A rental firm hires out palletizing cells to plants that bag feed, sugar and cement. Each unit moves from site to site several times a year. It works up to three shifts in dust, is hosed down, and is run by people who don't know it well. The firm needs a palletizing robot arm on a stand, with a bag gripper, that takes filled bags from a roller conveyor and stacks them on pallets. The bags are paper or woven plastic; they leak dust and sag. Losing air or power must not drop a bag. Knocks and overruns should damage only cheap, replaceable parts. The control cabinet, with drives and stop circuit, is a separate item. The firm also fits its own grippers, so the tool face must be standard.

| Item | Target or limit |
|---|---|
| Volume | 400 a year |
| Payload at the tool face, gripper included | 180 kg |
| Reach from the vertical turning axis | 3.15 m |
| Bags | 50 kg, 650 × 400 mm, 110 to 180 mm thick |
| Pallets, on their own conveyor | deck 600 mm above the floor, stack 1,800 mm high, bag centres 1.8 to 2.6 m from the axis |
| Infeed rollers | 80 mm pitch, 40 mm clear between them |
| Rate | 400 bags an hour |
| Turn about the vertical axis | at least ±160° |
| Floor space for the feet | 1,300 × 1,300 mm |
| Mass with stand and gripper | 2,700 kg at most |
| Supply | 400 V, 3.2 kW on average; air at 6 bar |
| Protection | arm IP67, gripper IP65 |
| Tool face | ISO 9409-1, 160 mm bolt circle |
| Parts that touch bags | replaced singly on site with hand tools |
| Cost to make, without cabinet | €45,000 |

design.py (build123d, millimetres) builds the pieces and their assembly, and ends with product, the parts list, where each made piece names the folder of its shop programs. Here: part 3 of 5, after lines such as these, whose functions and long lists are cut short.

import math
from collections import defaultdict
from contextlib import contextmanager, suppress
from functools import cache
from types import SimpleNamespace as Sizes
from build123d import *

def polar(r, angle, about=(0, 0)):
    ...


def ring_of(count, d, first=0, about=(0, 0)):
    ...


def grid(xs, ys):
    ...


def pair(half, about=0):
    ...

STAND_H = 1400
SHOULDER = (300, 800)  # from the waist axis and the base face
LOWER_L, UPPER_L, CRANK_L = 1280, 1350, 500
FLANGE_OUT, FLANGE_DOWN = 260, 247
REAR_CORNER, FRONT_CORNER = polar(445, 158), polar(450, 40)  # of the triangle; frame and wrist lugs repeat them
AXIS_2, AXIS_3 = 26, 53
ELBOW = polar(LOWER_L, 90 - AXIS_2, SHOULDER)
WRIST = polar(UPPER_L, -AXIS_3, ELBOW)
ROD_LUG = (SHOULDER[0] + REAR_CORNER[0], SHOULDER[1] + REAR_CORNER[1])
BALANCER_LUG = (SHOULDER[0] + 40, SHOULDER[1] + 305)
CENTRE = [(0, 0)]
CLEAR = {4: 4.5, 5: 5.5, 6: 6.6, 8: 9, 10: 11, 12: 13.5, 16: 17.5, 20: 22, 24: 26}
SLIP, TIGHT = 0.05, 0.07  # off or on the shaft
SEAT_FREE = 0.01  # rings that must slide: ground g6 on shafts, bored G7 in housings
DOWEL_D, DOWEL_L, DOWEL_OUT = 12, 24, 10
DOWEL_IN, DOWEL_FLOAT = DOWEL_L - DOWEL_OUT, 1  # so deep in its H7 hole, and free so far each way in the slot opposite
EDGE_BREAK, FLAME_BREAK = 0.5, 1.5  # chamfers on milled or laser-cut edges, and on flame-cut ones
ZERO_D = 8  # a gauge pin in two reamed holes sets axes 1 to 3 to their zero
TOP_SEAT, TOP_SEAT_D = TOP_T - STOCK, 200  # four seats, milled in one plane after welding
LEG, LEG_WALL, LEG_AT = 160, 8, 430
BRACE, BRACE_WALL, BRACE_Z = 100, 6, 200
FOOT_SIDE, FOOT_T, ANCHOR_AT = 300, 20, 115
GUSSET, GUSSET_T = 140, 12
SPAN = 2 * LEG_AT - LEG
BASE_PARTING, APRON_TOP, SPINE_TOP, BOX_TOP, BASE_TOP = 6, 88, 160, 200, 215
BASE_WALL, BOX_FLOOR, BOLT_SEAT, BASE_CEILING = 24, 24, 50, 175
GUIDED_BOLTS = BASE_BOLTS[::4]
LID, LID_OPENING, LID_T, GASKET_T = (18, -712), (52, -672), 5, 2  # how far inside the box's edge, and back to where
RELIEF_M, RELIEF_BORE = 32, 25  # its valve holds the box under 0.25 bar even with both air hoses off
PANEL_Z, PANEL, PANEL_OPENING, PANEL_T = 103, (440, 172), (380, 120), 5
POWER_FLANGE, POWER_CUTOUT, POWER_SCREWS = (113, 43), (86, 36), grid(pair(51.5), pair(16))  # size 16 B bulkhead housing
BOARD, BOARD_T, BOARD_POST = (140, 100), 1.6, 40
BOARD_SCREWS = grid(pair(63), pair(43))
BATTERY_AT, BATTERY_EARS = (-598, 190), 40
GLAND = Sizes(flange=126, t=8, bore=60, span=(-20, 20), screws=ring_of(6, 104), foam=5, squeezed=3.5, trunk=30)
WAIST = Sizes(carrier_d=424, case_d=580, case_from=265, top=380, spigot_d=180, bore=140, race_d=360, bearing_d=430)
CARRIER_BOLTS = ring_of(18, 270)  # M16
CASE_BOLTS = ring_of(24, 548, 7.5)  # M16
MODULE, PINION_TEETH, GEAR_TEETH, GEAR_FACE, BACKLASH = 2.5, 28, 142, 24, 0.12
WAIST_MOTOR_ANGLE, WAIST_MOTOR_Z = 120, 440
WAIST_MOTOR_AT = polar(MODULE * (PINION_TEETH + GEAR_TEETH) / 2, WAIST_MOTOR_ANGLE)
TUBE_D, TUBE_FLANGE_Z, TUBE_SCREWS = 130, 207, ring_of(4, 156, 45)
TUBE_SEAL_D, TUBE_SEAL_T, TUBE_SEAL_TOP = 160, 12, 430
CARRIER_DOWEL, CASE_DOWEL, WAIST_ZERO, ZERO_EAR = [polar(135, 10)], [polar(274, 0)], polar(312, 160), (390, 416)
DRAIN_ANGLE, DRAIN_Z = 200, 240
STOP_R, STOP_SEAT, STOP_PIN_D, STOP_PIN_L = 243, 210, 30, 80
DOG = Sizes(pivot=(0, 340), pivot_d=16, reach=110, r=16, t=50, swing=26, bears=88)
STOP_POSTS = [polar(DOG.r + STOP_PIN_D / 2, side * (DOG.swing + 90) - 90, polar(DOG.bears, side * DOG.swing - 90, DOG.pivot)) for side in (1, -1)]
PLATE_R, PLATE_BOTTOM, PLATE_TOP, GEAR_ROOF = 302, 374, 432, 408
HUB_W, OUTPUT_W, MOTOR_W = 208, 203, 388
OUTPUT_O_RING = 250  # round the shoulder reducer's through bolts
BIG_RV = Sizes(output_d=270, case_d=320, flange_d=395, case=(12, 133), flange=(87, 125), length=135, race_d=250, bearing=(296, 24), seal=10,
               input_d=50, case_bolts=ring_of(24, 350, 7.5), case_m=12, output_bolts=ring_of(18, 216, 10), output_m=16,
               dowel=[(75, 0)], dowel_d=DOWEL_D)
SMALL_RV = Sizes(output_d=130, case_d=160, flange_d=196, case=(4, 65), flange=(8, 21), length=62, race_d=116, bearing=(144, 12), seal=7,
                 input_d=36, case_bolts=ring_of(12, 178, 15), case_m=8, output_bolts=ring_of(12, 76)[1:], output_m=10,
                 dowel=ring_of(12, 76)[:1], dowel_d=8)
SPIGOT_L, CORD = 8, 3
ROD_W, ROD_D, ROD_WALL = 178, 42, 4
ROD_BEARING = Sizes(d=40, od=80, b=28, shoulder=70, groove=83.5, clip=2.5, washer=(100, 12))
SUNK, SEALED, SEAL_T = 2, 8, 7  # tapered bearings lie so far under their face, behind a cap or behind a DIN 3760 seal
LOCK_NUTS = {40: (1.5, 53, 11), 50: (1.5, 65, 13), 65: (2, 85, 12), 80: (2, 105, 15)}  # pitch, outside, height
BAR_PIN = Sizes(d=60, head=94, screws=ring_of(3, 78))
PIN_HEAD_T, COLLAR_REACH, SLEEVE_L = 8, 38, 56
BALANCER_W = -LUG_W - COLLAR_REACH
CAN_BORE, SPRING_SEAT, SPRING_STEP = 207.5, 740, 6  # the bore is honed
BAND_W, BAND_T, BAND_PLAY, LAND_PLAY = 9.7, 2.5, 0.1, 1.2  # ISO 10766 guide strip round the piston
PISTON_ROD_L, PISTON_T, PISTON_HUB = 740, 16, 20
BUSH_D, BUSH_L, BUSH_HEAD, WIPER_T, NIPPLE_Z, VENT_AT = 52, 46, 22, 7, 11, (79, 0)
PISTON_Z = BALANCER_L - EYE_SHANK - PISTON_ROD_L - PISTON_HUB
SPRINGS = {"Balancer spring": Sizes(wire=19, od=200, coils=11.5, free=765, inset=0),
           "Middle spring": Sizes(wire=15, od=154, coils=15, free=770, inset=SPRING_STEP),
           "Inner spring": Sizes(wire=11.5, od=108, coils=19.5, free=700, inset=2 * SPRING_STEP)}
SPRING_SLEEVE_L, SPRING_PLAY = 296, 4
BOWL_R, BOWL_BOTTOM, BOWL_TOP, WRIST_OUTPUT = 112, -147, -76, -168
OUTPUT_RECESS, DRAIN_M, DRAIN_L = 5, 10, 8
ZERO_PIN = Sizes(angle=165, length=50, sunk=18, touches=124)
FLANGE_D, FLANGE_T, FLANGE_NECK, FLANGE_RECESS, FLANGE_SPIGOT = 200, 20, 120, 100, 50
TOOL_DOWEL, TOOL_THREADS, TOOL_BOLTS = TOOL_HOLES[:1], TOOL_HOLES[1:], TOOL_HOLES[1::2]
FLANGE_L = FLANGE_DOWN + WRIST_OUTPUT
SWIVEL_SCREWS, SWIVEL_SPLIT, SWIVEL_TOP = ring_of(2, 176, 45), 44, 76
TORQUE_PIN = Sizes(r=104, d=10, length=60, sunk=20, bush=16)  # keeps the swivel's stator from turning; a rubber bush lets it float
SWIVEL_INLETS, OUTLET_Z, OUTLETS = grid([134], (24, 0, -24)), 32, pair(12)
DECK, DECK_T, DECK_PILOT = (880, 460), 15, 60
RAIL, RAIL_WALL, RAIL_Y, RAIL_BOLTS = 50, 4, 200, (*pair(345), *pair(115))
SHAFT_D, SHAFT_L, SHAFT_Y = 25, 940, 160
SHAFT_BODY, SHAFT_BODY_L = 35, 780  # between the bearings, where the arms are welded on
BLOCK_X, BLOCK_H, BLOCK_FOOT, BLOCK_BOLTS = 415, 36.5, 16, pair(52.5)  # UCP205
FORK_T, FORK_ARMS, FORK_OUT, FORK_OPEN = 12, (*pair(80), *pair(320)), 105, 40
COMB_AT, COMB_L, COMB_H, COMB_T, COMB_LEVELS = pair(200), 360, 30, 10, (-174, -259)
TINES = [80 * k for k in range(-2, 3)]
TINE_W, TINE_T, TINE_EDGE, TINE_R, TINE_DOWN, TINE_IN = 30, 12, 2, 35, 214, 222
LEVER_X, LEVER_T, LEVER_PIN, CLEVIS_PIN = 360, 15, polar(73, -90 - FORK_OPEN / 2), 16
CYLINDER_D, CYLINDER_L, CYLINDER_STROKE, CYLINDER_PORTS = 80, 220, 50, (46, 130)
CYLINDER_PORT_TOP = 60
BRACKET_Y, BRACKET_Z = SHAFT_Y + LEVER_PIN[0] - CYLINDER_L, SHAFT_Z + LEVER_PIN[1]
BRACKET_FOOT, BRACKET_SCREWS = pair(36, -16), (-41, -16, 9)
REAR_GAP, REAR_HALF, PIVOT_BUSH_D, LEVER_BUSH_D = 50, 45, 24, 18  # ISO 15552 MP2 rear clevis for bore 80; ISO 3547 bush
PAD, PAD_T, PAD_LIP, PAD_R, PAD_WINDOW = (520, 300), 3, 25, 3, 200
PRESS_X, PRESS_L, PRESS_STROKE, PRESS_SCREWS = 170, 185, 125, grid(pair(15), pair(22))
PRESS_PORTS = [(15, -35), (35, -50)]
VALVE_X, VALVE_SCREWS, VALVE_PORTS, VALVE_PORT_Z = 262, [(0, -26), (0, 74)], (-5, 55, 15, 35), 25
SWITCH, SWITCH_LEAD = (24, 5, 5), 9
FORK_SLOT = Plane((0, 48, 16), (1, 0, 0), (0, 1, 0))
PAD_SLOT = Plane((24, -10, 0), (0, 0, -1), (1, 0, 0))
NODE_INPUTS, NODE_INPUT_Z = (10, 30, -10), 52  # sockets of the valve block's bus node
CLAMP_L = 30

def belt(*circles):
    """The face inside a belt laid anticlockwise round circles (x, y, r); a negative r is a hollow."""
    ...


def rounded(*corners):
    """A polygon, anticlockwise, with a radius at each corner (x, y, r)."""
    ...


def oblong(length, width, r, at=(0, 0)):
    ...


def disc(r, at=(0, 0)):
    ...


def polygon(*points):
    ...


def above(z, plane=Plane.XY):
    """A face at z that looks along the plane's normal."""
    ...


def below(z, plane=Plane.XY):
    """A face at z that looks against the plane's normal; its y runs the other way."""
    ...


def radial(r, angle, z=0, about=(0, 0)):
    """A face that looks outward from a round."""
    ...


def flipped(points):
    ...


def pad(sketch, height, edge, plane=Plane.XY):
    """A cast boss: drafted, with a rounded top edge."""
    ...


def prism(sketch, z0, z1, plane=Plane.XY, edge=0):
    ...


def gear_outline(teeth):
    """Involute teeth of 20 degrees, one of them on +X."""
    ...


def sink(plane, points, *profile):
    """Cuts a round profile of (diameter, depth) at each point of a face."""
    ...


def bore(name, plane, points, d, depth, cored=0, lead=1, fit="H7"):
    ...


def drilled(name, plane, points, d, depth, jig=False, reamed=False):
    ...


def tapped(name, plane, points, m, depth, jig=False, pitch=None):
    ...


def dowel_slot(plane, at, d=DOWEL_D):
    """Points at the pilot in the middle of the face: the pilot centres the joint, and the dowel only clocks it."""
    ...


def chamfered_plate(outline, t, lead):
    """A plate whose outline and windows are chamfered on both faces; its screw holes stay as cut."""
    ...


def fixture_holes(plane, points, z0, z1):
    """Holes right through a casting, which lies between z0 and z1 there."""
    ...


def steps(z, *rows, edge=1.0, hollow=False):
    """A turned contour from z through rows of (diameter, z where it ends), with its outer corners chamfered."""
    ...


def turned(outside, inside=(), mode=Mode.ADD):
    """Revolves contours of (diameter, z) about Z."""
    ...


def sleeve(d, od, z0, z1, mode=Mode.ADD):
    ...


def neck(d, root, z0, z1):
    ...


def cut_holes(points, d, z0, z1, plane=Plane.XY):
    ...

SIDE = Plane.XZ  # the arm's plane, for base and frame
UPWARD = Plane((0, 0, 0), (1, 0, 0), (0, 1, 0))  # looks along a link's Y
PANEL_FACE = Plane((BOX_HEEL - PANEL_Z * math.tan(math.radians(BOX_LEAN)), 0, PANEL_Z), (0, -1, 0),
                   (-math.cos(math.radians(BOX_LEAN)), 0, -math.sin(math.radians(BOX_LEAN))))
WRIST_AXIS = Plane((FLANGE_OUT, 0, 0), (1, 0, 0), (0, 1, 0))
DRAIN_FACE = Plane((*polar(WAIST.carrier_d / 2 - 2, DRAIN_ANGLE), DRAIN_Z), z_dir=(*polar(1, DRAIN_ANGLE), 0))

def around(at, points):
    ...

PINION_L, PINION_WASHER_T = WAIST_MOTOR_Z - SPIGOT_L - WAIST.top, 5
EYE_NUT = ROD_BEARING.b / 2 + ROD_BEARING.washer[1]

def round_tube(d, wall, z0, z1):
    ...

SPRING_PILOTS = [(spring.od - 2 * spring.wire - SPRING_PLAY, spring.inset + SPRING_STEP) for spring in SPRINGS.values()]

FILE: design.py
def make_spring_sleeve():
    """Greased; the inner spring presses its lip onto the guide. Its mouth tapers, so that the coils slide on."""
    with BuildPart() as tube:
        (od, _), (lip, _) = SPRING_PILOTS[1:]
        d, mouth = SPRINGS["Inner spring"].od + SPRING_PLAY, -SPRING_SLEEVE_L
        turned([(od - 2.4, mouth), (od, mouth + 10), (od, -0.5), (od - 1, 0)],
               [(d + 2.4, mouth), (d, mouth + 10), (d, -SPRING_STEP), (lip + 0.6, -SPRING_STEP), (lip + 0.6, -1), (lip + 2.6, 0)])
    return tube.part


def make_guide_strip():
    return round_tube(CAN_BORE - BAND_PLAY, BAND_T, *pair(BAND_W / 2, -PISTON_T / 2))


def fitted_spring(size):
    return round_tube(size.od, size.wire, 0, SPRING_SEAT - PISTON_Z - 2 * size.inset)


def make_balancer_spring():
    return fitted_spring(SPRINGS["Balancer spring"])


def make_middle_spring():
    return fitted_spring(SPRINGS["Middle spring"])


def make_inner_spring():
    return fitted_spring(SPRINGS["Inner spring"])


# ================================================================ tool flange and gripper
FLANGE_WEB = 20
ZERO_PIN_FACE = radial(FLANGE_D / 2, ZERO_PIN.angle, FLANGE_T / 2)


def make_tool_flange():
    with BuildPart() as flange:
        turned(steps(0, (FLANGE_D, FLANGE_T), (FLANGE_NECK, FLANGE_L), (FLANGE_SPIGOT - SLIP, FLANGE_L + 4)),
               steps(0, (FLANGE_RECESS, 8), (FLANGE_RECESS - 4, FLANGE_L - FLANGE_WEB), (25, FLANGE_L + 4), edge=0.5, hollow=True))
        tool = below(0)
        tapped("tool bolts", tool, TOOL_THREADS, 12, FLANGE_T + 4)
        drilled("tool dowel", tool, TOOL_DOWEL, 12, FLANGE_T + 1, reamed=True)
        drilled("output bolts", below(FLANGE_L - FLANGE_WEB), SMALL_RV.output_bolts, CLEAR[10], FLANGE_WEB + 1, jig=True)
        dowel_slot(above(FLANGE_L), *SMALL_RV.dowel, SMALL_RV.dowel_d)
        drilled("zero pin", ZERO_PIN_FACE, CENTRE, ZERO_D, ZERO_PIN.sunk + 5, jig=True, reamed=True)
        bore("swivel screw heads", tool, flipped(SWIVEL_SCREWS), 11, 7, lead=0, fit=False)
        drilled("swivel screws", tool, flipped(SWIVEL_SCREWS), CLEAR[6], FLANGE_T + 1)
    return flange.part


def make_centring_ring():
    with BuildPart() as ring:
        turned(steps(-12, (DECK_PILOT - 2 * SLIP, 0), (FLANGE_RECESS - 2 * SLIP, 7.8)), steps(-12, (44, 7.8), hollow=True))
    return ring.part


def both_halves(points):
    """The gripper's halves are alike, half a turn apart."""
    return [*points, *((-x, -y) for x, y in points)]


def gripper_deck_outline():
    windows = [oblong(76, 116, 12, at) for at in both_halves([(LEVER_X - 12, 8)])]
    windows += [oblong(130, 56, 20, at) for at in grid((*pair(115), *pair(265)), pair(128))]
    return oblong(*DECK, 12).cut(disc(DECK_PILOT / 2 - 2), *windows)


def make_gripper_deck():
    with BuildPart() as deck:
        chamfered_plate(gripper_deck_outline(), DECK_T, EDGE_BREAK)
        top, through = above(DECK_T), DECK_T + 3
        fixture_holes(Plane.XY, grid(pair(215), pair(70)), 0, DECK_T)
        bore("centring ring", top, CENTRE, DECK_PILOT, DECK_T + 0.5, cored=DECK_PILOT - 4)
        drilled("tool bolts", top, TOOL_BOLTS, CLEAR[12], DECK_T)
        dowel_slot(top, *TOOL_DOWEL)  # blind, so that the dowel can't drop out
        drilled("rail bolts", top, grid(RAIL_BOLTS, pair(RAIL_Y)), CLEAR[8], DECK_T)
        drilled("pad cylinders", top, both_halves(around((PRESS_X, 0), PRESS_SCREWS)), CLEAR[8], DECK_T)
        tapped("pillow blocks", top, both_halves(grid(pair(BLOCK_X), [SHAFT_Y + y for y in BLOCK_BOLTS])), 10, through, jig=True)
        drilled("cylinder brackets", top, both_halves([(LEVER_X, BRACKET_Y + y) for y in BRACKET_SCREWS]), CLEAR[8], DECK_T)
        tapped("valve blocks", top, both_halves(around((VALVE_X, 0), VALVE_SCREWS)), 6, through, jig=True)
    return deck.part


def make_gripper_rail():
    with BuildPart() as rail:
        extrude(Plane.YZ * oblong(RAIL, RAIL, 0).cut(oblong(RAIL - 2 * RAIL_WALL, RAIL - 2 * RAIL_WALL, 0)), DECK[0] / 2, both=True)
        drilled("way in for the bolts", above(RAIL / 2), grid(RAIL_BOLTS, [0]), 15, RAIL_WALL + 1, jig=True)
        drilled("deck bolts", below(-RAIL / 2), grid(RAIL_BOLTS, [0]), CLEAR[8], RAIL_WALL + 1, jig=True)
    return rail.part


def make_fork_shaft():
    with BuildPart() as shaft:
        turned(steps(-SHAFT_L / 2, (SHAFT_D - SEAT_FREE, -SHAFT_BODY_L / 2), (SHAFT_BODY, SHAFT_BODY_L / 2), (SHAFT_D - SEAT_FREE, SHAFT_L / 2)))
    return shaft.part


def make_fork_arm():
    with BuildPart() as arm:
        heel = COMB_LEVELS[1] - COMB_H / 2
        outline = belt((0, 0, 31), (10, -160, -60), (FORK_OUT - 29, heel, 6), (FORK_OUT - 6, heel, 6), (FORK_OUT - 80, -150, 80))
        extrude(outline.cut(disc(SHAFT_BODY / 2 + 0.2)), FORK_T)
    return arm.part


def fork_lever_outline():
    return belt((0, 0, 31), (*LEVER_PIN, 18)).cut(disc(SHAFT_BODY / 2 + 0.2))


def make_fork_lever():
    with BuildPart() as lever:
        extrude(fork_lever_outline(), LEVER_T)
        drilled("bush", above(LEVER_T), [LEVER_PIN], LEVER_BUSH_D, LEVER_T + 1, jig=True, reamed=True)
    return lever.part


def make_comb_bar():
    with BuildPart() as bar:
        Box(COMB_L, COMB_H, COMB_T)
        tapped("tine screws", above(COMB_T / 2), grid(TINES, [0]), 8, COMB_T + 3, jig=True)
    return bar.part


TINE_TOP = COMB_H / 2
TINE_HOLES = (0, COMB_LEVELS[1] - COMB_LEVELS[0])


def make_tine():
    """Hangs from its upper screw, at the origin, and points along -X."""
    with BuildPart() as tine:
        with BuildLine() as path:
            FilletPolyline((0, TINE_TOP), (0, TINE_TOP - TINE_DOWN), (-TINE_IN, TINE_TOP - TINE_DOWN), radius=TINE_R)
        with BuildSketch(above(TINE_TOP, UPWARD)):
            RectangleRounded(TINE_T, TINE_W, TINE_EDGE)
        sweep(path=path.line)
        cut_holes([(y, 0) for y in TINE_HOLES], CLEAR[8], -TINE_T, TINE_T, Plane.YZ)
    return tine.part


def bent_strip(t, r, *corners):
    """The section of a bent sheet about its middle line."""
    with BuildSketch() as section:
        with BuildLine():
            FilletPolyline(*corners, radius=r + t / 2)
        trace(line_width=t)
    return section.sketch


BRACKET_DROP = -DECK_T - BRACKET_Z


def cylinder_bracket_outline():
    back, front = BRACKET_FOOT
    return belt((0, 0, 20), (front, BRACKET_DROP, 0), (back, BRACKET_DROP, 0), (back + 10, BRACKET_DROP - 28, 10))


def make_cylinder_bracket():
    """Stands edgewise to the cylinder's push; the pin's hole lies at the origin."""
    with BuildPart() as bracket:
        extrude(cylinder_bracket_outline(), LEVER_T)
        tapped("deck screws", above(BRACKET_DROP, UPWARD), grid(BRACKET_SCREWS, [-LEVER_T / 2]), 8, 18, jig=True)
        drilled("bush", above(LEVER_T), CENTRE, PIVOT_BUSH_D, LEVER_T + 1, jig=True, reamed=True)
    return bracket.part


CLEVIS_HALF, CLIP_GROOVE, CLIP_T = 16, 12, 1.3  # ISO 8140 clevis M16x1.5, DIN 6799 clip
CLIP_GAP = 0.5 + CLIP_T


def make_pivot_bush():
    """Pressed through the bracket; it fills the cylinder's rear clevis."""
    with BuildPart() as bush:
        z0, z1 = pair(REAR_GAP / 2 - 0.3)
        turned(steps(z0, (PIVOT_BUSH_D + SLIP, LEVER_T / 2), (30, z1)), steps(z0, (CLEVIS_PIN + SLIP, z1), edge=0.5, hollow=True))
    return bush.part


def clipped_pin(half):
    with BuildPart() as pin:
        turned(steps(-half - 5, (CLEVIS_PIN - SLIP, half), (22, half + 4), edge=0.5))
        neck(CLEVIS_PIN, CLIP_GROOVE, -half - CLIP_GAP - 0.02, -half - CLIP_GAP + CLIP_T + 0.08)
    return pin.part


def make_clevis_pin():
    return clipped_pin(CLEVIS_HALF)


def make_cylinder_pin():
    return clipped_pin(REAR_HALF)


def make_top_pad():
    """Its upper face lies on z = 0."""
    with BuildPart() as plate:
        side, level = (PAD[1] - PAD_T) / 2, -PAD_T / 2
        extrude(Plane.YZ * bent_strip(PAD_T, PAD_R, (-side, PAD_LIP), (-side, level), (side, level), (side, PAD_LIP)), PAD[0] / 2, both=True)
        cut_holes(CENTRE, PAD_WINDOW, -PAD_T, 0)
        cut_holes(both_halves(around((PRESS_X, 0), PRESS_SCREWS)), CLEAR[8], -PAD_T, 0)
    return plate.part


def circuit_board():
    with BuildPart() as board:
        with BuildSketch():
            Rectangle(*BOARD)
            with Locations(BOARD_SCREWS):
                Circle(4.3 / 2, mode=Mode.SUBTRACT)
        extrude(amount=BOARD_T)
    return board.part


def make_measuring_board():
    return circuit_board()


def make_brake_release_board():
    return circuit_board()


# ================================================================ standard parts
CAP_HEADS = {4: (7, 3), 6: (10, 5), 8: (13, 6), 10: (16, 8), 12: (18, 10), 16: (24, 14), 20: (30, 17)}  # head, key
BUTTON_HEADS = {6: (10.5, 3.3, 4), 8: (14, 4.4, 5)}  # head, height, key


def hexagon(flats):
    return polygon(*ring_of(6, flats / math.cos(math.radians(30))))


def make_cap_screw(m, length):
    with BuildPart() as screw:
        head, key = CAP_HEADS[m]
        turned([(m - 1.2, -length), (m, 0.6 - length), (m, 0), (head, 0), (head, 0.9 * m), (0.88 * head, m)])
        extrude(above(0.45 * m) * hexagon(key), m, mode=Mode.SUBTRACT)
    return screw.part


def make_button_screw(m, length):
    with BuildPart() as screw:
        head, high, key = BUTTON_HEADS[m]
        turned([(m - 1.2, -length), (m, 0.6 - length), (m, 0), (head, 0), (head, 0.15 * high), (0.9 * head, 0.4 * high), (0.46 * head, high)])
        extrude(above(0.4 * high) * hexagon(key), high, mode=Mode.SUBTRACT)
    return screw.part


def make_shoulder_screw():
    """ISO 7379; its shoulder stands on z = 0."""
    with BuildPart() as screw:
        turned(steps(-18, (12, 0), (DOG.pivot_d - SLIP, DOG.t + 0.25), (24, DOG.t + 11), edge=0.5))
        extrude(above(DOG.t + 5) * hexagon(8), 6, mode=Mode.SUBTRACT)
    return screw.part


def make_base_bolt():
    with BuildPart() as bolt:
        turned([(22.8, -80), (24, -79.4), (24, 0)])
        extrude(hexagon(36), 15)
    return bolt.part


def make_washer(d, od, t):
    return round_tube(od, (od - d) / 2, 0, t)


def make_stop_nut(m, flats, high, overall):
    with BuildPart() as nut:
        extrude(hexagon(flats), high)
        turned([(0.94 * flats, high), (0.8 * flats, overall)])
        cut_holes(CENTRE, m, 0, overall)
    return nut.part


def make_nut(m, flats, high):
    with BuildPart() as nut:
        extrude(hexagon(flats).cut(disc(m / 2)), high)
    return nut.part


def make_plain_pin(d, z0, z1):
    with BuildPart() as pin:
        turned(steps(z0, (d, z1), edge=0.6))
    return pin.part


def make_lock_nut(m):
    with BuildPart() as nut:
        _, od, high = LOCK_NUTS[m]
        turned([(od - 6, 0), (od, 2), (od, high - 1), (od - 2, high)], [(m, 0), (m, high)])
        with PolarLocations(od / 2, 4):
            Box(5, 7, 3 * high, mode=Mode.SUBTRACT)
    return nut.part


def make_circlip(bearing):
    with BuildPart() as clip:
        extrude(disc(bearing.groove / 2).cut(disc(bearing.od / 2 - 4, (1, 0)), oblong(20, 14, 0, (bearing.od / 2, 0))), bearing.clip)
    return clip.part


def make_e_clip():
    with BuildPart() as clip:
        extrude(disc(11.5).cut(disc(CLIP_GROOVE / 2), oblong(14, 10.45, 0, (7, 0))), CLIP_T)
    return clip.part


def make_o_ring(d):
    """For a groove in a spigot of diameter d."""
    with BuildPart() as ring:
        Torus(d / 2 - 0.3 * CORD, CORD / 2)
    return ring.part


def make_lip_seal(d, od, width):
    with BuildPart() as seal:
        turned([(od, 0), (od, width)], [(od - 4, 0), (od - 4, width - 2.5), (d + 5, width - 2.5), (d + 4, 1), (d, 1), (d - 1.6, 2), (d, 3.5), (d + 2, width)])
    return seal.part


def make_reducer_seal(d, od, width):
    """Its lip looks up into the oil bath, whose pressure closes it"""
    return make_lip_seal(d, od, width).mirror(above(width / 2))

def race(bearing, tapered):
    """Where a bearing's rollers, drawn with the inner ring, meet the outer ring; a taper's wide end is at z = 0."""
    d, deep, b = bearing.d, bearing.od - bearing.d, bearing.b
    if tapered:
        return [(d + 0.55 * deep, 1 - b), (d + 0.85 * deep, -4)]
    return [(d + 0.6 * deep, 1 - b), (d + 0.76 * deep, -0.7 * b), (d + 0.76 * deep, -0.3 * b), (d + 0.6 * deep, -1)]


def make_inner_ring(bearing, tapered=False):
    with BuildPart() as ring:
        way, rim = race(bearing, tapered), bearing.d + 0.38 * (bearing.od - bearing.d)
        turned([(rim, -bearing.b), (rim, way[0][1]), *way, (rim, way[-1][1]), (rim, 0)], [(bearing.d, -bearing.b), (bearing.d, 0)])
    return ring.part


def make_outer_ring(bearing, tapered=False):
    with BuildPart() as ring:
        way, top = [(d + 0.06, z) for d, z in race(bearing, tapered)], -3 if tapered else 0
        turned([(bearing.od, -bearing.b), (bearing.od, top)], [(way[0][0], -bearing.b), *way, (way[-1][0], top)])
    return ring.part


def make_ball_bearing(d, od, width):
    with BuildPart() as bearing:
        sleeve(d, od, 0, width)
        for z in (0, width):
            sleeve(d + 0.3 * (od - d), d + 0.7 * (od - d), z - 2, z + 2, Mode.SUBTRACT)
    return bearing.part


def make_buffer(d, high, m):
    with BuildPart() as buffer:
        turned([(m, -18), (m, 0), (d, 0), (d, 4), (d - 6, high - 4), (d - 14, high)])
    return buffer.part


def make_wiper():
    with BuildPart() as wiper:
        turned([(ROD_D + 10, 0), (ROD_D + 10, WIPER_T)], [(ROD_D + 1, 0), (ROD_D - 0.6, 0.5), (ROD_D + 4, 4), (ROD_D + 4, WIPER_T)])
    return wiper.part


def make_grease_nipple():
    with BuildPart() as nipple:
        turned([(6, -5.5), (6, 3), (4.5, 4), (4.5, 6), (6.5, 7.5), (6.5, 8.5), (4, 10)])
        extrude(hexagon(7), 3)
    return nipple.part


def make_breather():
    with BuildPart() as breather:
        turned([(8, -7), (8, 4), (10, 4), (8, 14)])
        extrude(hexagon(11), 4)
    return breather.part


def make_oil_plug(m=16, length=12, head=21, key=8):
    with BuildPart() as plug:
        turned([(m - 1, -length), (m, 0.5 - length), (m, 0), (head, 0), (head, 4)])
        extrude(above(-key / 2) * hexagon(key), 9, mode=Mode.SUBTRACT)
    return plug.part


def make_cable_clamp(size):
    """One of two like halves. It stands on z = 0; the cables run along X."""
    with BuildPart() as clamp:
        extrude(oblong(CLAMP_L, size.wide, 4), size.high / 2)
        cut_holes([(0, size.high / 2)], size.bore, -CLAMP_L, CLAMP_L, Plane.YZ)
        cut_holes(size.screws, CLEAR[6], 0, size.high)
    return clamp.part


def make_cable_seal():
    return round_tube(GLAND.bore - SLIP, (GLAND.bore - GLAND.trunk) / 2, GLAND.span[0] + 1, GLAND.span[1] - 1)


def make_brake_button():
    """The button lies 6 under the rim of its guard collar."""
    with BuildPart() as button:
        turned([(14, -SOCKET_DEPTH), (14, -10), (16, -10), (16, 0), (25, 0), (25, 14), (21, 14), (21, 5), (12, 5), (12, 7), (10, 8)])
    return button.part


def make_board_post():
    with BuildPart() as post:
        extrude(hexagon(7), BOARD_POST)
        extrude(disc(2), -8)
        cut_holes(CENTRE, 4, BOARD_POST - 10, BOARD_POST)
    return post.part


def make_battery():
    with BuildPart() as battery:
        extrude(oblong(20, 2 * BATTERY_EARS + 14, 4), 3)
        extrude(oblong(40, 66, 5), 38)
        cut_holes(grid([0], pair(BATTERY_EARS)), CLEAR[4], 0, 3)
    return battery.part


SOCKET_DEPTH = 22


def make_power_socket():
    with BuildPart() as socket:
        extrude(oblong(*POWER_FLANGE, 4), 4)
        extrude(oblong(93, 43, 5), 28)
        extrude(oblong(84, 34, 3), -SOCKET_DEPTH)
        extrude(above(12) * oblong(85, 35, 3), 20, mode=Mode.SUBTRACT)
        cut_holes(POWER_SCREWS, CLEAR[4], 0, 4)
    return socket.part


def make_socket_gasket():
    with BuildPart() as gasket:
        extrude(oblong(*POWER_FLANGE, 4).cut(oblong(*POWER_CUTOUT, 3)), GASKET_T)
        cut_holes(POWER_SCREWS, CLEAR[4], 0, GASKET_T)
    return gasket.part


def make_bulkhead(mouth, through):
    with BuildPart() as bulkhead:
        turned([(14, -SOCKET_DEPTH), (14, -10), (16, -10), (16, 20)])
        extrude(hexagon(20), 6)
        cut_holes(CENTRE, mouth, -SOCKET_DEPTH if through else 10, 20)
    return bulkhead.part


def make_relief_valve():
    with BuildPart() as valve:
        turned([(RELIEF_M - 1, -10), (RELIEF_M, -9.5), (RELIEF_M, 18), (40, 18), (40, 21), (36, 24)])
        extrude(hexagon(36), 6)
        cut_holes(CENTRE, RELIEF_BORE, -10, 18)
        for plane in (Plane.XZ, Plane.YZ):
            extrude(plane * oblong(15, 10, 2, (0, 12)), RELIEF_M, both=True, mode=Mode.SUBTRACT)
    return valve.part


# ================================================================ servo motors: flange face on z = 0, shaft down
def motor_section(size, less=0):
    a, b = size.body[0] - less, size.body[1]
    return rounded(*((x, y, 8) for x, y in ((a, -b), (a, b), (b, a), (-b, a), (-a, b), (-a, -b), (-b, -a), (b, -a))))


def motor_levels(size):
    """Where the front bearing, rear bearing, brake, resolver and cover begin."""
    rear = size.stator[3] + 8
    brake = rear + size.bearing[1] + 4
    return Sizes(front=2, rear=rear, brake=brake, resolver=brake + size.brake[1] + 6, cover=size.length - size.cover)


def make_motor_housing(size):
    with BuildPart() as housing:
        z, (seat, wide), shaft = motor_levels(size), size.bearing, size.journal + 0.1
        extrude(oblong(size.flange, size.flange, 16), size.flange_t)
        extrude(motor_section(size), z.cover)
        extrude(above(size.stator[2] + 10) * motor_section(size, -5).cut(motor_section(size, 2)), size.stator[3] - size.stator[2] - 20, mode=Mode.SUBTRACT)
        turned([(size.spigot - 2, -SPIGOT_L), (size.spigot - SLIP, 1 - SPIGOT_L), (size.spigot - SLIP, 0)])
        neck(size.spigot, size.spigot - 4.8, -5.5, -1.5)
        for (mouth, out), d in zip(size.sockets, size.socket_d):  # angled power and resolver sockets
            add(prism(disc(d / 2), -36, 0, Plane(mouth, z_dir=out)))
            elbow = Vector(mouth) - Vector(out) * 18
            add(prism(oblong(d - 4, min(d - 4, 24), 3), 0, abs(elbow.Y) - size.body[0] + 4, Plane(elbow, (1, 0, 0), (0, -elbow.Y, 0))))
        turned([(shaft, -SPIGOT_L), (shaft, z.front), (seat, z.front), (seat, z.front + wide), (size.stator[0], z.front + wide + 4), (size.stator[0], z.rear - 2),
                (seat, z.rear), (seat, z.rear + wide), (seat - 10, z.rear + wide), (seat - 10, z.brake), (size.brake[0], z.brake), (size.brake[0], z.resolver - 4),
                (size.resolver[0], z.resolver - 4), (size.resolver[0], z.cover)], mode=Mode.SUBTRACT)
        cut_holes(CENTRE, size.seal, -SPIGOT_L, SEAL_T - SPIGOT_L)  # a DIN 3760 seal keeps the gear oil from windings and brake
        cut_holes(size.bolts, CLEAR[size.m], 0, size.flange_t)
    return housing.part


def make_motor_cover(size):
    with BuildPart() as cover:
        z = motor_levels(size)
        add(pad(motor_section(size, 1), size.cover, 8, above(z.cover)))
        add(pad(disc(size.resolver[0] / 2 + 10), 3, 2, above(size.length)))
        extrude(above(z.cover) * disc(size.resolver[0] / 2 + 8), size.cover - 4, mode=Mode.SUBTRACT)
        for at in ring_of(4, 1.5 * size.body[0], 45):  # its sunk screws
            extrude(above(size.length) * disc(6, at).cut(disc(4.25, at)), -5, mode=Mode.SUBTRACT)
            extrude(above(size.length) * Pos(at) * hexagon(4), -3, mode=Mode.SUBTRACT)
    return cover.part


def make_motor_stator(size):
    with BuildPart() as stator:
        od, d, z0, z1 = size.stator
        turned(steps(z0, (od - 10, z0 + 14), (od, z1 - 14), (od - 10, z1), edge=3), [(d, z0), (d, z1)])
    return stator.part


def key_place(size):
    """The floor of the keyseat."""
    return Plane((size.shaft[0] / 2 - 0.625 * size.key[1], 0, 4 + size.key[2] / 2 - size.shaft[1]), (0, 0, 1), (1, 0, 0))


def make_key(size, less=0):
    with BuildPart() as key:
        with BuildSketch():
            SlotOverall(size.key[2], size.key[0] - less)
        extrude(amount=size.key[1])
    return key.part


def make_motor_rotor(size):
    with BuildPart() as rotor:
        z, (d, reach) = motor_levels(size), size.shaft
        turned(steps(-reach, (d, -SPIGOT_L), (size.journal - 0.04, size.stator[2] + 12), (size.stator[1] - 2, size.stator[3] - 12),
                     (size.journal - 0.04, z.resolver - 4), (size.journal - 8, z.resolver + size.resolver[1]), edge=0.5))
        add(key_place(size) * make_key(size, 0.03), mode=Mode.SUBTRACT)  # P9 keyseat
        cut_holes(CENTRE, size.draw[0], -reach, 26 - reach)
    return rotor.part


def make_motor_brake(size):
    with BuildPart() as brake:
        z, (d, high) = motor_levels(size).brake, size.brake
        turned(steps(z, (d, z + high - 9), (d - 16, z + high - 4), (d - 4, z + high)), [(size.journal + 0.4, z), (size.journal + 0.4, z + high)])
    return brake.part


def make_motor_resolver(size):
    z, (d, high) = motor_levels(size).resolver, size.resolver
    return round_tube(d, (d - size.journal + 7) / 2, z, z + high)


# ================================================================ cycloidal reducers: output face on z = 0, motor above
def main_bearing_levels(size):
    return (size.case[0] + size.seal + 2, size.length - size.bearing[1] - 8)


def make_reducer_case(size, groove):
    with BuildPart() as case:
        (z0, z1), (seat, wide), (low, high) = size.case, size.bearing, main_bearing_levels(size)
        turned(steps(z0, (size.case_d - SLIP, size.flange[0]), (size.flange_d, size.flange[1]), (size.case_d - SLIP, z1)),
               steps(z0, (seat, low + wide), (seat - 12, high), (seat, z1), edge=0.5, hollow=True))
        for z in groove:
            neck(size.case_d, size.case_d - 4.8, z - 2, z + 2)
        cut_holes(size.case_bolts, CLEAR[size.case_m], *size.flange)
    return case.part


def input_levels(motor, face):
    """Tip of the pinion, foot of the hub and top of the hub of an input gear whose motor's face lies so high."""
    return face - motor.shaft[1] - 32, face - motor.shaft[1] - 6, face - SPIGOT_L - 1


def make_reducer_output(size, motor, face, through):
    """Carrier with its crankshafts, spur gears and two cycloid discs."""
    with BuildPart() as output:
        (low, high), (tip, foot, _) = main_bearing_levels(size), input_levels(motor, face)
        discs = (low + size.bearing[1] + 1, high - 1)
        turned(steps(0, (size.output_d - SLIP, low), (size.race_d - 0.04, discs[0]), (size.bearing[0] - 13, discs[1]), (size.race_d - 0.04, size.length)))
        neck(size.bearing[0], size.race_d, sum(discs) / 2 - 0.5, sum(discs) / 2 + 0.5)
        turned(steps(tip - 2, (0.6 * size.input_d + 1, foot - 1), (size.input_d + 0.1, size.length + 2), edge=0.2), mode=Mode.SUBTRACT)
        cut_holes(size.dowel, size.dowel_d, 0, DOWEL_IN + 1)
        if through:
            cut_holes(size.output_bolts, CLEAR[size.output_m], 0, size.length)
            sleeve(OUTPUT_O_RING - 4, OUTPUT_O_RING + 4, 0, 2.4, Mode.SUBTRACT)
        else:
            cut_holes(size.output_bolts, size.output_m, 0, 19)
            cut_holes(CENTRE, FLANGE_SPIGOT, 0, OUTPUT_RECESS)
            cut_holes(CENTRE, DRAIN_M, 0, tip)
            cut_holes(CENTRE, 5, *pair(size.output_d / 2), radial(0, 105, low + 1))  # leads the oil from behind the seal to the drain
    return output.part


DRAW_SCREW_SUNK = 11


def make_input_gear(size, motor, face):
    """Comes with the reducer, bored for the motor's shaft, key and draw screw."""
    with BuildPart() as gear:
        tip, foot, top = input_levels(motor, face)
        turned(steps(tip, (0.6 * size.input_d, foot), (size.input_d, top)))
        floor, reach = face - motor.shaft[1], motor.shaft[0] / 2 + 0.375 * motor.key[1] + 0.3
        cut_holes(CENTRE, motor.shaft[0], floor, top)
        cut_holes(CENTRE, CLEAR[motor.draw[0]], tip, floor)
        cut_holes(CENTRE, CAP_HEADS[motor.draw[0]][0] + 1, tip, tip + DRAW_SCREW_SUNK)
        extrude(above(floor) * oblong(reach, motor.key[0], 0, (reach / 2, 0)), top - floor, mode=Mode.SUBTRACT)
    return gear.part


WAIST_BEARINGS, WAIST_BEARING_T, WAIST_DECK, CASE_FLANGE, CASE_O_RING = (279, 336), 20, 358, 345, 518


def make_waist_carrier():
    with BuildPart() as carrier:
        (low, high), wide = WAIST_BEARINGS, WAIST_BEARING_T
        turned(steps(TUBE_FLANGE_Z, (WAIST.spigot_d - SLIP, BASE_TOP), (WAIST.carrier_d, WAIST.case_from - 2), (400, low), (WAIST.race_d - 0.04, low + wide + 1),
                     (WAIST.bearing_d - 13, high - 1), (WAIST.race_d - 0.04, WAIST_DECK), edge=2),
               steps(TUBE_FLANGE_Z, (WAIST.bore, 320), (180, 330), (196, 346), (180, WAIST_DECK), hollow=True))
        cut_holes(CARRIER_BOLTS, 16, BASE_TOP, BASE_TOP + 36)
        cut_holes(TUBE_SCREWS, 6, TUBE_FLANGE_Z, TUBE_FLANGE_Z + 16)
        cut_holes(CARRIER_DOWEL, DOWEL_D, BASE_TOP, BASE_TOP + DOWEL_IN + 1)
        sink(DRAIN_FACE, CENTRE, (26, -3), (26, 0), (16, 0), (16, 15), (8, 15), (8, 24))  # drain, from the bottom of the oil bath
        cut_holes([polar(190, DRAIN_ANGLE)], 7, DRAIN_Z, low + 1)
    return carrier.part


def make_waist_case():
    with BuildPart() as case:
        (low, high), seat = WAIST_BEARINGS, WAIST.bearing_d
        turned([(WAIST.case_d - 40, WAIST.case_from), (WAIST.case_d - 16, WAIST.case_from + 12), (WAIST.case_d - 12, CASE_FLANGE), (WAIST.case_d - SLIP, CASE_FLANGE),
                (WAIST.case_d - SLIP, WAIST.top - 1), (WAIST.case_d - 2, WAIST.top)],
               steps(WAIST.case_from, (seat, low + WAIST_BEARING_T), (seat - 12, high), (seat, WAIST_DECK + 2), (506, WAIST.top), edge=0.5, hollow=True))
        sleeve(CASE_O_RING - 4, CASE_O_RING + 4, WAIST.top - 2.4, WAIST.top, Mode.SUBTRACT)
        add([prism(belt((x, y, 17), (1.1 * x, 1.1 * y, 21)), WAIST.case_from, CASE_FLANGE) for x, y in CASE_BOLTS], mode=Mode.SUBTRACT)
        cut_holes(CASE_BOLTS, CLEAR[16], CASE_FLANGE, WAIST.top)
        cut_holes(CASE_DOWEL, DOWEL_D, WAIST.top - DOWEL_IN - 1, WAIST.top)
        cut_holes([(0, -STOP_R)], STOP_PIN_D, WAIST.case_from, WAIST.case_from + STOP_PIN_L / 2)
    return case.part


def make_centre_gear():
    with BuildPart() as gear:
        extrude(above(WAIST.top) * gear_outline(GEAR_TEETH), GEAR_FACE - 2)
        turned(steps(321, (179.9, 330.1), (195.9, 345.9), (179.9, WAIST_DECK + 0.2), (200, WAIST.top + 2), edge=0.5))
        cut_holes(CENTRE, WAIST.bore, 320, GEAR_ROOF)
    return gear.part


# ================================================================ pneumatics and pillow blocks
def make_pillow_block():
    """The shaft lies along Z, the foot toward +Y."""
    with BuildPart() as block:
        extrude(oblong(140, BLOCK_FOOT, 3, (0, BLOCK_H - BLOCK_FOOT / 2)), 19, both=True)
        extrude(belt((0, 0, 35), (34, 28, 4), (-34, 28, 4)), 12, both=True)
        turned([(48, -20), (48, -8), (52, -3), (52, 3), (48, 8), (48, 20)], mode=Mode.SUBTRACT)
        cut_holes(grid(BLOCK_BOLTS, [0]), CLEAR[10], BLOCK_H - BLOCK_FOOT - 1, BLOCK_H, UPWARD)
    return block.part


def make_pillow_insert():
    with BuildPart() as insert:
        turned([(34, -14), (34, -8), (47.94, -8), (51.94, -3), (51.94, 3), (47.94, 8), (36, 8), (36, 21)], [(SHAFT_D, -14), (SHAFT_D, 21)])
        cut_holes([(0, 16)], 6, 0, 20, Plane.XZ)
    return insert.part


def t_slot(face, start, end):
    _, wide, deep = SWITCH
    for width, top in ((wide, 1), (wide + 1.5, -1.5)):
        add(prism(oblong(end - start, width, 0, ((start + end) / 2, 0)), -deep, top, face), mode=Mode.SUBTRACT)


def make_cylinder_switch():
    """Drops into the slot, flush with z = 0; its own screw clamps it under the slot's lips."""
    with BuildPart() as switch:
        length, wide, deep = SWITCH
        extrude(oblong(length, wide, 1), -deep)
        extrude(Pos(-SWITCH_LEAD, 0) * hexagon(1.5), -2, mode=Mode.SUBTRACT)
    return switch.part


def make_cylinder_barrel():
    """The rear pin lies at the origin, along Z; the rod leaves along X."""
    with BuildPart() as barrel:
        extrude(belt((0, 0, 16), (25, -20, 0), (25, 20, 0)), REAR_HALF, both=True)
        extrude(oblong(56, 60, 0), REAR_GAP / 2, both=True, mode=Mode.SUBTRACT)
        extrude(above(24, Plane.YZ) * oblong(93, 93, 12), 12)
        extrude(above(36, Plane.YZ) * oblong(96, 96, 12), 54 + CYLINDER_STROKE)
        cut_holes(CENTRE, CLEVIS_PIN, *pair(REAR_HALF))
        cut_holes(CENTRE, CYLINDER_D, 54, 68.4 + CYLINDER_STROKE, Plane.YZ)
        cut_holes(CENTRE, 20, 60, 150, Plane.YZ)
        add([prism(disc(6, (x, 0)), 46, CYLINDER_PORT_TOP, UPWARD) for x in CYLINDER_PORTS])
        t_slot(FORK_SLOT, 36, 90 + CYLINDER_STROKE)
    return barrel.part


def make_cylinder_rod():
    with BuildPart() as rod:
        extrude(above(54.2, Plane.YZ) * disc(CYLINDER_D / 2 - 0.03), 14)
        extrude(above(60, Plane.YZ) * disc(9.97), CYLINDER_L - 120)
        extrude(oblong(83, 2 * CLEVIS_HALF, 4, (CYLINDER_L - 22.5, 0)), CLEVIS_HALF, both=True)
        extrude(oblong(64, 40, 0, (CYLINDER_L, 0)), CLEVIS_HALF / 2, both=True, mode=Mode.SUBTRACT)
        cut_holes([(CYLINDER_L, 0)], CLEVIS_PIN, -20, 20)
    return rod.part


PRESS_GUIDES = grid([0], pair(40))


def make_pad_cylinder():
    """Hangs from z = 0."""
    with BuildPart() as body:
        extrude(oblong(48, 112, 4), 14 - PRESS_L)
        cut_holes(CENTRE, 32, -32.2 - PRESS_STROKE, -19.8)
        cut_holes(CENTRE + PRESS_GUIDES, 16, -PRESS_L, -20)
        cut_holes(PRESS_GUIDES, 16, -PRESS_L, -2)
        cut_holes(PRESS_SCREWS, 8, -18, 0)
        add([prism(disc(6, port), 20, 36, Plane.YZ) for port in PRESS_PORTS])
        t_slot(PAD_SLOT, 0, PRESS_L)
    return body.part


def make_pad_slide():
    with BuildPart() as slide:
        extrude(above(-PRESS_L) * oblong(44, 110, 4), 12)
        add([prism(disc(7.97, at), 6 - PRESS_L, -4) for at in PRESS_GUIDES])
        turned([(15.94, 6 - PRESS_L), (15.94, -32), (31.94, -32), (31.94, -20)])
        cut_holes(PRESS_SCREWS, 8, -PRESS_L, 12 - PRESS_L)
    return slide.part


def make_valve_block():
    with BuildPart() as block:
        extrude(oblong(36, 116, 4, (0, 24)), 6)
        extrude(oblong(50, 86, 3, (0, 24)), 40)
        add(prism(oblong(56, 68, 3, (0, 15)), 40, 64))  # solenoids and bus node
        add([prism(disc(4, (y, NODE_INPUT_Z)), 20, 34, Plane.YZ) for y in NODE_INPUTS])
        add([prism(disc(6, (y, VALVE_PORT_Z)), 20, 34, Plane.YZ) for y in VALVE_PORTS])
        add([prism(disc(6.5, (y, OUTLET_Z)), -30, -20, Plane.YZ) for y in OUTLETS])
        add(prism(disc(5, (-15, 58)), 40, 50))  # knob of the bleed valve
        cut_holes(VALVE_SCREWS, CLEAR[6], 0, 6)
    return block.part


def make_swivel_rotor():
    with BuildPart() as rotor:
        turned(steps(FLANGE_T, (FLANGE_D - 4, SWIVEL_SPLIT), (149.94, SWIVEL_TOP)), [(FLANGE_NECK + 0.2, FLANGE_T), (FLANGE_NECK + 0.2, SWIVEL_TOP)])
        for x0, x1 in ((-104, -90), (90, 104)):
            add([prism(disc(6.5, (y, OUTLET_Z)), x0, x1, Plane.YZ) for y in OUTLETS])
        cut_holes(SWIVEL_SCREWS, 6, FLANGE_T, FLANGE_T + 16)
    return rotor.part


SWIVEL_EAR_Z, SWIVEL_INLET_Z = SWIVEL_TOP - 10, SWIVEL_TOP + 10


def make_swivel_stator():
    with BuildPart() as stator:
        turned(steps(SWIVEL_SPLIT + 0.2, (FLANGE_D - 4, SWIVEL_TOP)), [(150, SWIVEL_SPLIT + 0.2), (150, SWIVEL_TOP)])
        extrude(above(SWIVEL_TOP - 20) * oblong(66, 72, 8, (115, 0)), 20)
        add([prism(disc(7, at), SWIVEL_TOP, SWIVEL_INLET_Z) for at in SWIVEL_INLETS])
        extrude(above(SWIVEL_EAR_Z) * oblong(30, 32, 5, (0, TORQUE_PIN.r - 2)), SWIVEL_TOP - SWIVEL_EAR_Z)  # torque arm
        cut_holes([(0, TORQUE_PIN.r)], TORQUE_PIN.bush, SWIVEL_EAR_Z, SWIVEL_TOP)
    return stator.part


# ================================================================ putting it together
PLACES, BODIES, BOUGHT = defaultdict(list), defaultdict(list), {}
JOINS, OPEN_STEPS = [], [[]]
UP, DOWN, OVER = (0, 0, 1), (0, 0, -1), Rot(180, 0, 0)
ROBOT = Pos(0, 0, STAND_H)
NEAR = (0, -1, 0)


def link(point, angle=0, w=0):
    return ROBOT * SIDE.location * Pos(*point, w) * Rot(0, 0, angle)


def spot(place, *point):
    return [round(v, 3) for v in (place * Pos(*(point or (0, 0, 0)))).position]


def heading(place, way=UP):
    return [round(v, 6) for v in (place * Pos(*way)).position - place.position]


def copy_of(piece, body, place):
    PLACES[piece].append(place)
    BODIES[body].append(name := f"{piece}-{len(PLACES[piece])}")
    return name


def step(copies, way, travel, **how):
    OPEN_STEPS[-1].append({"put": copies, **(how or {"from": list(way), "travel": travel})})


def put(piece, body, place, way=UP, travel=80, **joins):
    """One copy that comes in along its own axis; joins name what it is welded, pressed or snapped to."""
    name = copy_of(piece, body, place)
    step([name], heading(place, way), travel)
    for kind, others in joins.items():
        JOINS.extend([name, other, kind] for other in ([others] if isinstance(others, str) else others))
    return name


def put_many(piece, body, place, points, travel=60, way=UP):
    step(names := [copy_of(piece, body, place * Pos(at)) for at in points], heading(place, way), travel)
    return names


def put_unit(place, parts, way=UP, travel=80):
    """The parts (piece, body, and a height if it has one) of one bought unit."""
    step(names := [copy_of(piece, body, place * Pos(0, 0, sum(z))) for piece, body, *z in parts], heading(place, way), travel)
    return names


# Screws and lock nuts go in with thread locker, which also seals the panel's through holes; no join is listed for it
def screws(m, length, body, place, points=CENTRE, button=False, sunk=0):
    """Cap screws from M8 up are class 12.9 in zinc flake; on the reducers M10 takes 73 N m, M12 128 and M16 318."""
    piece = f"{'Button' if button else 'Cap'} screw M{m}x{length}"
    BOUGHT[piece] = {"bought": f"ISO{7380 if button else 4762} M{m}x{length}" + " 12.9" * (m >= 8 and not button), "finish": "zinc steel"}
    return put_many(piece, body, place, points, length + sunk + 5)


@contextmanager
def group(name, way=None, travel=0):
    """What is built on a bench, and then brought in as one."""
    OPEN_STEPS.append([])
    yield
    steps_aside = OPEN_STEPS.pop()
    OPEN_STEPS[-1].append({"group": name, "steps": steps_aside})
    step([f"@{name}"], way or UP, travel or 100)


def lift(z):
    return Pos(0, 0, z)


def bearing_in(kind, housing, body, shaft_body, place, way=UP):
    """A bearing pressed into its housing; gives its inner ring."""
    outer, inner = put_unit(place, [(f"{kind} bearing outer", body), (f"{kind} bearing inner", shaft_body)], way, 60)
    JOINS.append([outer, housing, "press"])
    return inner


def sealed_bearing(kind, seal, housing, body, shaft_body, face):
    """A tapered bearing behind a shaft seal. The lip looks outward: it keeps dust and water out, and lets spent grease pass."""
    inner = bearing_in(kind, housing, body, shaft_body, face * lift(-SEALED))
    put(seal, body, face * OVER, DOWN, 20, press=housing)
    return inner


def clipped_bearing(kind, size, housing, body, shaft_body, place):
    inner = bearing_in(kind, housing, body, shaft_body, place * lift(size.b / 2))
    put(f"Circlip {size.od}", body, place * lift(size.b / 2), travel=30, snap=housing)
    return inner


def dowel_in(housing, body, place, piece="Reducer dowel"):
    """Pressed into a face that looks along the place's Z."""
    put(piece, body, place * lift(-DOWEL_IN), travel=30, press=housing)


def eye_nut(body, place):
    """Thrust washer and lock nut on the +Z side of a rod's or the balancer's eye."""
    put("Rod thrust washer", body, place * lift(ROD_BEARING.b / 2), travel=30)
    put("Lock nut M40", body, place * lift(EYE_NUT), travel=20)


def pin_in(piece, size, body, place, *rings):
    """A portable hydraulic press tool, which bears on the inner ring, draws a tight pin in."""
    pin = put(piece, body, place, travel=300, press=rings)
    screws(6, 20, body, place * lift(PIN_HEAD_T), size.screws)
    return pin


def sleeved_pin(piece, body, place, nut, *rings):
    pin_in(piece, BAR_PIN, body, place, *rings)
    put("Pin sleeve", body, place * lift(-nut), DOWN)
    put("Lock nut M50", body, place * lift(-nut) * OVER, travel=25)


def motor_on(kind, size, body, rotor, place, gear=None, face=0):
    """A servo motor with key and O-ring, and with the waist's pinion or the input gear of a reducer whose output lies so far under its face."""
    z = motor_levels(size)
    with group(f"{rotor} motor", heading(place), 120):
        parts = [(f"{kind} motor {part}", body) for part in ("housing", "stator", "brake", "resolver", "cover")] + [(f"{kind} motor seal", body, -SPIGOT_L)]
        shaft, *_ = put_unit(place, [(f"{kind} motor rotor", rotor), *parts, *((f"{kind} motor bearing", body, at) for at in (z.front, z.rear))])
        put(f"{kind} motor O-ring", body, place * lift(-3.5), DOWN)
        put(f"{kind} motor key", rotor, place * key_place(size).location, travel=20, press=shaft)
        if gear:
            put(gear, rotor, place * lift(-face), DOWN)
            screws(*size.draw, rotor, place * lift(input_levels(size, 0)[0] + DRAW_SCREW_SUNK) * OVER, sunk=DRAW_SCREW_SUNK)
        else:
            end = place * lift(-SPIGOT_L - PINION_L)
            put("Waist pinion", rotor, end, DOWN)
            put("Pinion washer", rotor, end * OVER)
            screws(*size.draw, rotor, end * OVER * lift(PINION_WASHER_T))
    screws(size.m, size.flange_t + (17 if size.m == 12 else 13), body, place * lift(size.flange_t), size.bolts)


def reducer_on(kind, size, body, driven, place, hub, way, grooves):
    """Its case stands at the place; its output, with the dowel, is turned to suit the hub."""
    with group(f"{driven} reducer", heading(place, way), 160):
        _, output, *_ = put_unit(place, [(f"{kind} reducer case", body), (f"{kind} reducer output", driven), (f"{kind} reducer seal", body, size.case[0]),
                                         *((f"{kind} reducer bearing", body, z) for z in main_bearing_levels(size))])
        PLACES[f"{kind} reducer output"][-1] = hub
        dowel_in(output, driven, hub * Pos(*size.dowel[0]) * OVER, "Reducer dowel" if size is BIG_RV else "Flange dowel")
        for z in grooves:
            put(f"{kind} reducer O-ring", body, place * lift(z), UP if z > size.flange[1] else DOWN, 140)
        if size is BIG_RV:
            put("Output O-ring", driven, place * lift(0.9), DOWN)


def tie_rod(piece, body, place, length, ends):
    """A welded rod with a bearing in each eye; gives the inner rings."""
    with group(body, NEAR, 300):
        rod = put(piece, body, place * Rot(0, 90, 0))
        places = (place, place * Pos(length, 0) * Rot(0, 0, 180))
        eyes = [put("Rod eye", body, at, (-1, 0, 0), weld=rod) for at in places]
        return [clipped_bearing("Rod", ROD_BEARING, eye, body, end, at) for eye, end, at in zip(eyes, ends, places)]


def cable_clamp(hold, piece, size, body, place, path=((0, 0, 30),)):
    """One half is slipped under the laid harness, the other closes over it."""
    for half in (place, place * lift(size.high) * OVER):
        step([cap := copy_of(piece, body, half)], UP, 0, path=[heading(place, move) for move in path])
    screws(6, size.high + 10, body, place * lift(size.high), size.screws)
    HOLDS[hold] = {"by": cap, "after": cap, "at": spot(place, 0, 0, size.high / 2), "along": heading(place, (1, 0, 0))}


def switch_in(cylinder, body, place, job):
    SWITCHES[job] = put("Cylinder switch", body, place, travel=15, clamp=cylinder), place


def earth_stud(place, t):
    """A sealed screw through a sheet whose outer face is at the place, a nut, room for a ring lug, and a stop nut; gives the screw and the lug's seat."""
    put("Bonded seal", "stand", place, travel=10)
    screw, = screws(6, 20, "stand", place * lift(1), button=True)
    put("Nut M6", "stand", nut := place * lift(-t) * OVER, travel=25)
    put("Stop nut M6", "stand", nut * lift(5.2 + LUG_T), travel=25)
    return screw, nut * lift(5.2)


LOWER, CRANK, UPPER = link(SHOULDER, 90 - AXIS_2), link(SHOULDER, 180 - AXIS_3), link(ELBOW, -AXIS_3)
TRIANGLE, HAND = link(ELBOW), link(WRIST)
BAR = link(polar(CRANK_L, 180 - AXIS_3, SHOULDER), 90 - AXIS_2)
LOWER_ROD, UPPER_ROD = link(ROD_LUG, 90 - AXIS_2, ROD_W), TRIANGLE * Pos(*FRONT_CORNER, ROD_W) * Rot(0, 0, -AXIS_3)
BALANCER_EYE = link(ELBOW, math.degrees(math.atan2(BALANCER_LUG[1] - ELBOW[1], BALANCER_LUG[0] - ELBOW[0])), BALANCER_W) * OVER
BALANCER = BALANCER_EYE * Rot(0, 90, 0)
UPRIGHT = HAND * WRIST_AXIS.location
TOOL = UPRIGHT * lift(-FLANGE_DOWN)
HALVES = {"far": TOOL, "near": TOOL * Rot(0, 0, 180)}
STOP_DOG = ROBOT * Pos(*DOG.pivot, STOP_SEAT)
PANEL_PLACE = ROBOT * PANEL_FACE.location
SQUEEZED = 0.85 * GASKET_T
PANEL_OUT = PANEL_PLACE * lift(SQUEEZED + PANEL_T)
ON_SEALS = PANEL_OUT * lift(SQUEEZED)
MOTORS = {1: ROBOT * Pos(*WAIST_MOTOR_AT, WAIST_MOTOR_Z) * Rot(0, 0, WAIST_MOTOR_ANGLE + 180), 2: link(SHOULDER, 0, MOTOR_W),
          3: link(SHOULDER, 180, -MOTOR_W) * OVER, 4: UPRIGHT * lift(BOWL_TOP)}
BIG_GROOVES, SMALL_GROOVES = (78, 129), (32,)
HOLDS, SWITCHES, LUG_T = {}, {}, 1

# ---- stand: MAG fillet welds
CORNERS = [Rot(0, 0, angle) * Pos(-LEG_AT, -LEG_AT) for angle in (0, 90, 180, 270)]
feet = [put("Stand foot", "stand", corner) for corner in CORNERS]
legs = [put("Stand leg", "stand", corner * lift(FOOT_T), weld=foot) for corner, foot in zip(CORNERS, feet)]
beams = []
for corner, ends in zip(CORNERS, zip(legs, legs[1:] + legs[:1])):
    under = STAND_H - TOP_SEAT - LEG
    put("Stand brace", "stand", corner * Pos(LEG / 2, 0, BRACE_Z) * Rot(0, 90, 0), (0, -1, 0), 200, weld=ends)
    beams.append(put("Stand beam", "stand", corner * Pos(LEG / 2, 0, under + LEG / 2) * Rot(0, 90, 0), (0, -1, 0), 200, weld=ends))
    for leg, x, turn in zip(ends, (LEG / 2, LEG / 2 + SPAN), (0, 180)):
        put("Stand gusset", "stand", corner * Pos(x, 0, under) * Rot(0, 0, turn) * Rot(-90, 0, 0) * lift(-GUSSET_T / 2), (1, 1, 0), weld=[leg, beams[-1]])
put("Stand top", "stand", lift(STAND_H - TOP_SEAT), weld=legs + beams)
put_many("Guide sleeve", "stand", ROBOT * lift(-6), GUIDED_BOLTS)

# ---- frame, waist reducer and base are bolted together upside down, then turned over and craned onto the stand by eyes in the base
with group("waist", UP, 200):
    frame = put("Frame", "frame", ROBOT)
    put("Tube seal", "frame", ROBOT * lift(TUBE_SEAL_TOP - TUBE_SEAL_T), press=frame)
    with group("waist reducer", DOWN, 200):
        gear = copy_of("Centre gear", "centre gear", ROBOT * Rot(0, 0, WAIST_MOTOR_ANGLE + 180 / GEAR_TEETH))
        put_unit(ROBOT, [("Waist reducer case", "frame"), ("Waist reducer carrier", "stand"), ("Waist reducer seal", "frame", WAIST.case_from),
                         *(("Waist reducer bearing", "frame", z) for z in WAIST_BEARINGS)]).append(gear)
        dowel_in("Waist reducer case-1", "frame", ROBOT * Pos(*CASE_DOWEL[0], WAIST.top))
        dowel_in("Waist reducer carrier-1", "stand", ROBOT * Pos(*CARRIER_DOWEL[0], BASE_TOP) * OVER)
        put("Waist O-ring", "frame", ROBOT * lift(WAIST.top - 0.9))
        put("Stop pin", "frame", ROBOT * Pos(0, -STOP_R, WAIST.case_from), DOWN, 50, press="Waist reducer case-1")
        put_many("Oil plug", "stand", ROBOT * DRAIN_FACE.location, CENTRE)
    screws(16, 60, "frame", ROBOT * lift(CASE_FLANGE) * OVER, CASE_BOLTS)
    with group("cable tube", DOWN, 260):
        put("Cable tube", "stand", ROBOT * lift(TUBE_FLANGE_Z))
        put("Tube O-ring", "stand", ROBOT * lift(TUBE_FLANGE_Z + 10), travel=240)
    screws(6, 20, "stand", ROBOT * lift(TUBE_FLANGE_Z - 8) * OVER, TUBE_SCREWS)
    with group("base", DOWN, 80):
        base = put("Base", "stand", ROBOT)
        stop_posts = [put("Stop pin", "stand", ROBOT * Pos(*at, STOP_SEAT), travel=50, press=base) for at in STOP_POSTS]
        put("Stop dog", "stop dog", STOP_DOG)
        put("Shoulder screw", "stand", STOP_DOG)
    screws(16, 70, "stand", ROBOT * lift(BASE_CEILING) * OVER, CARRIER_BOLTS)
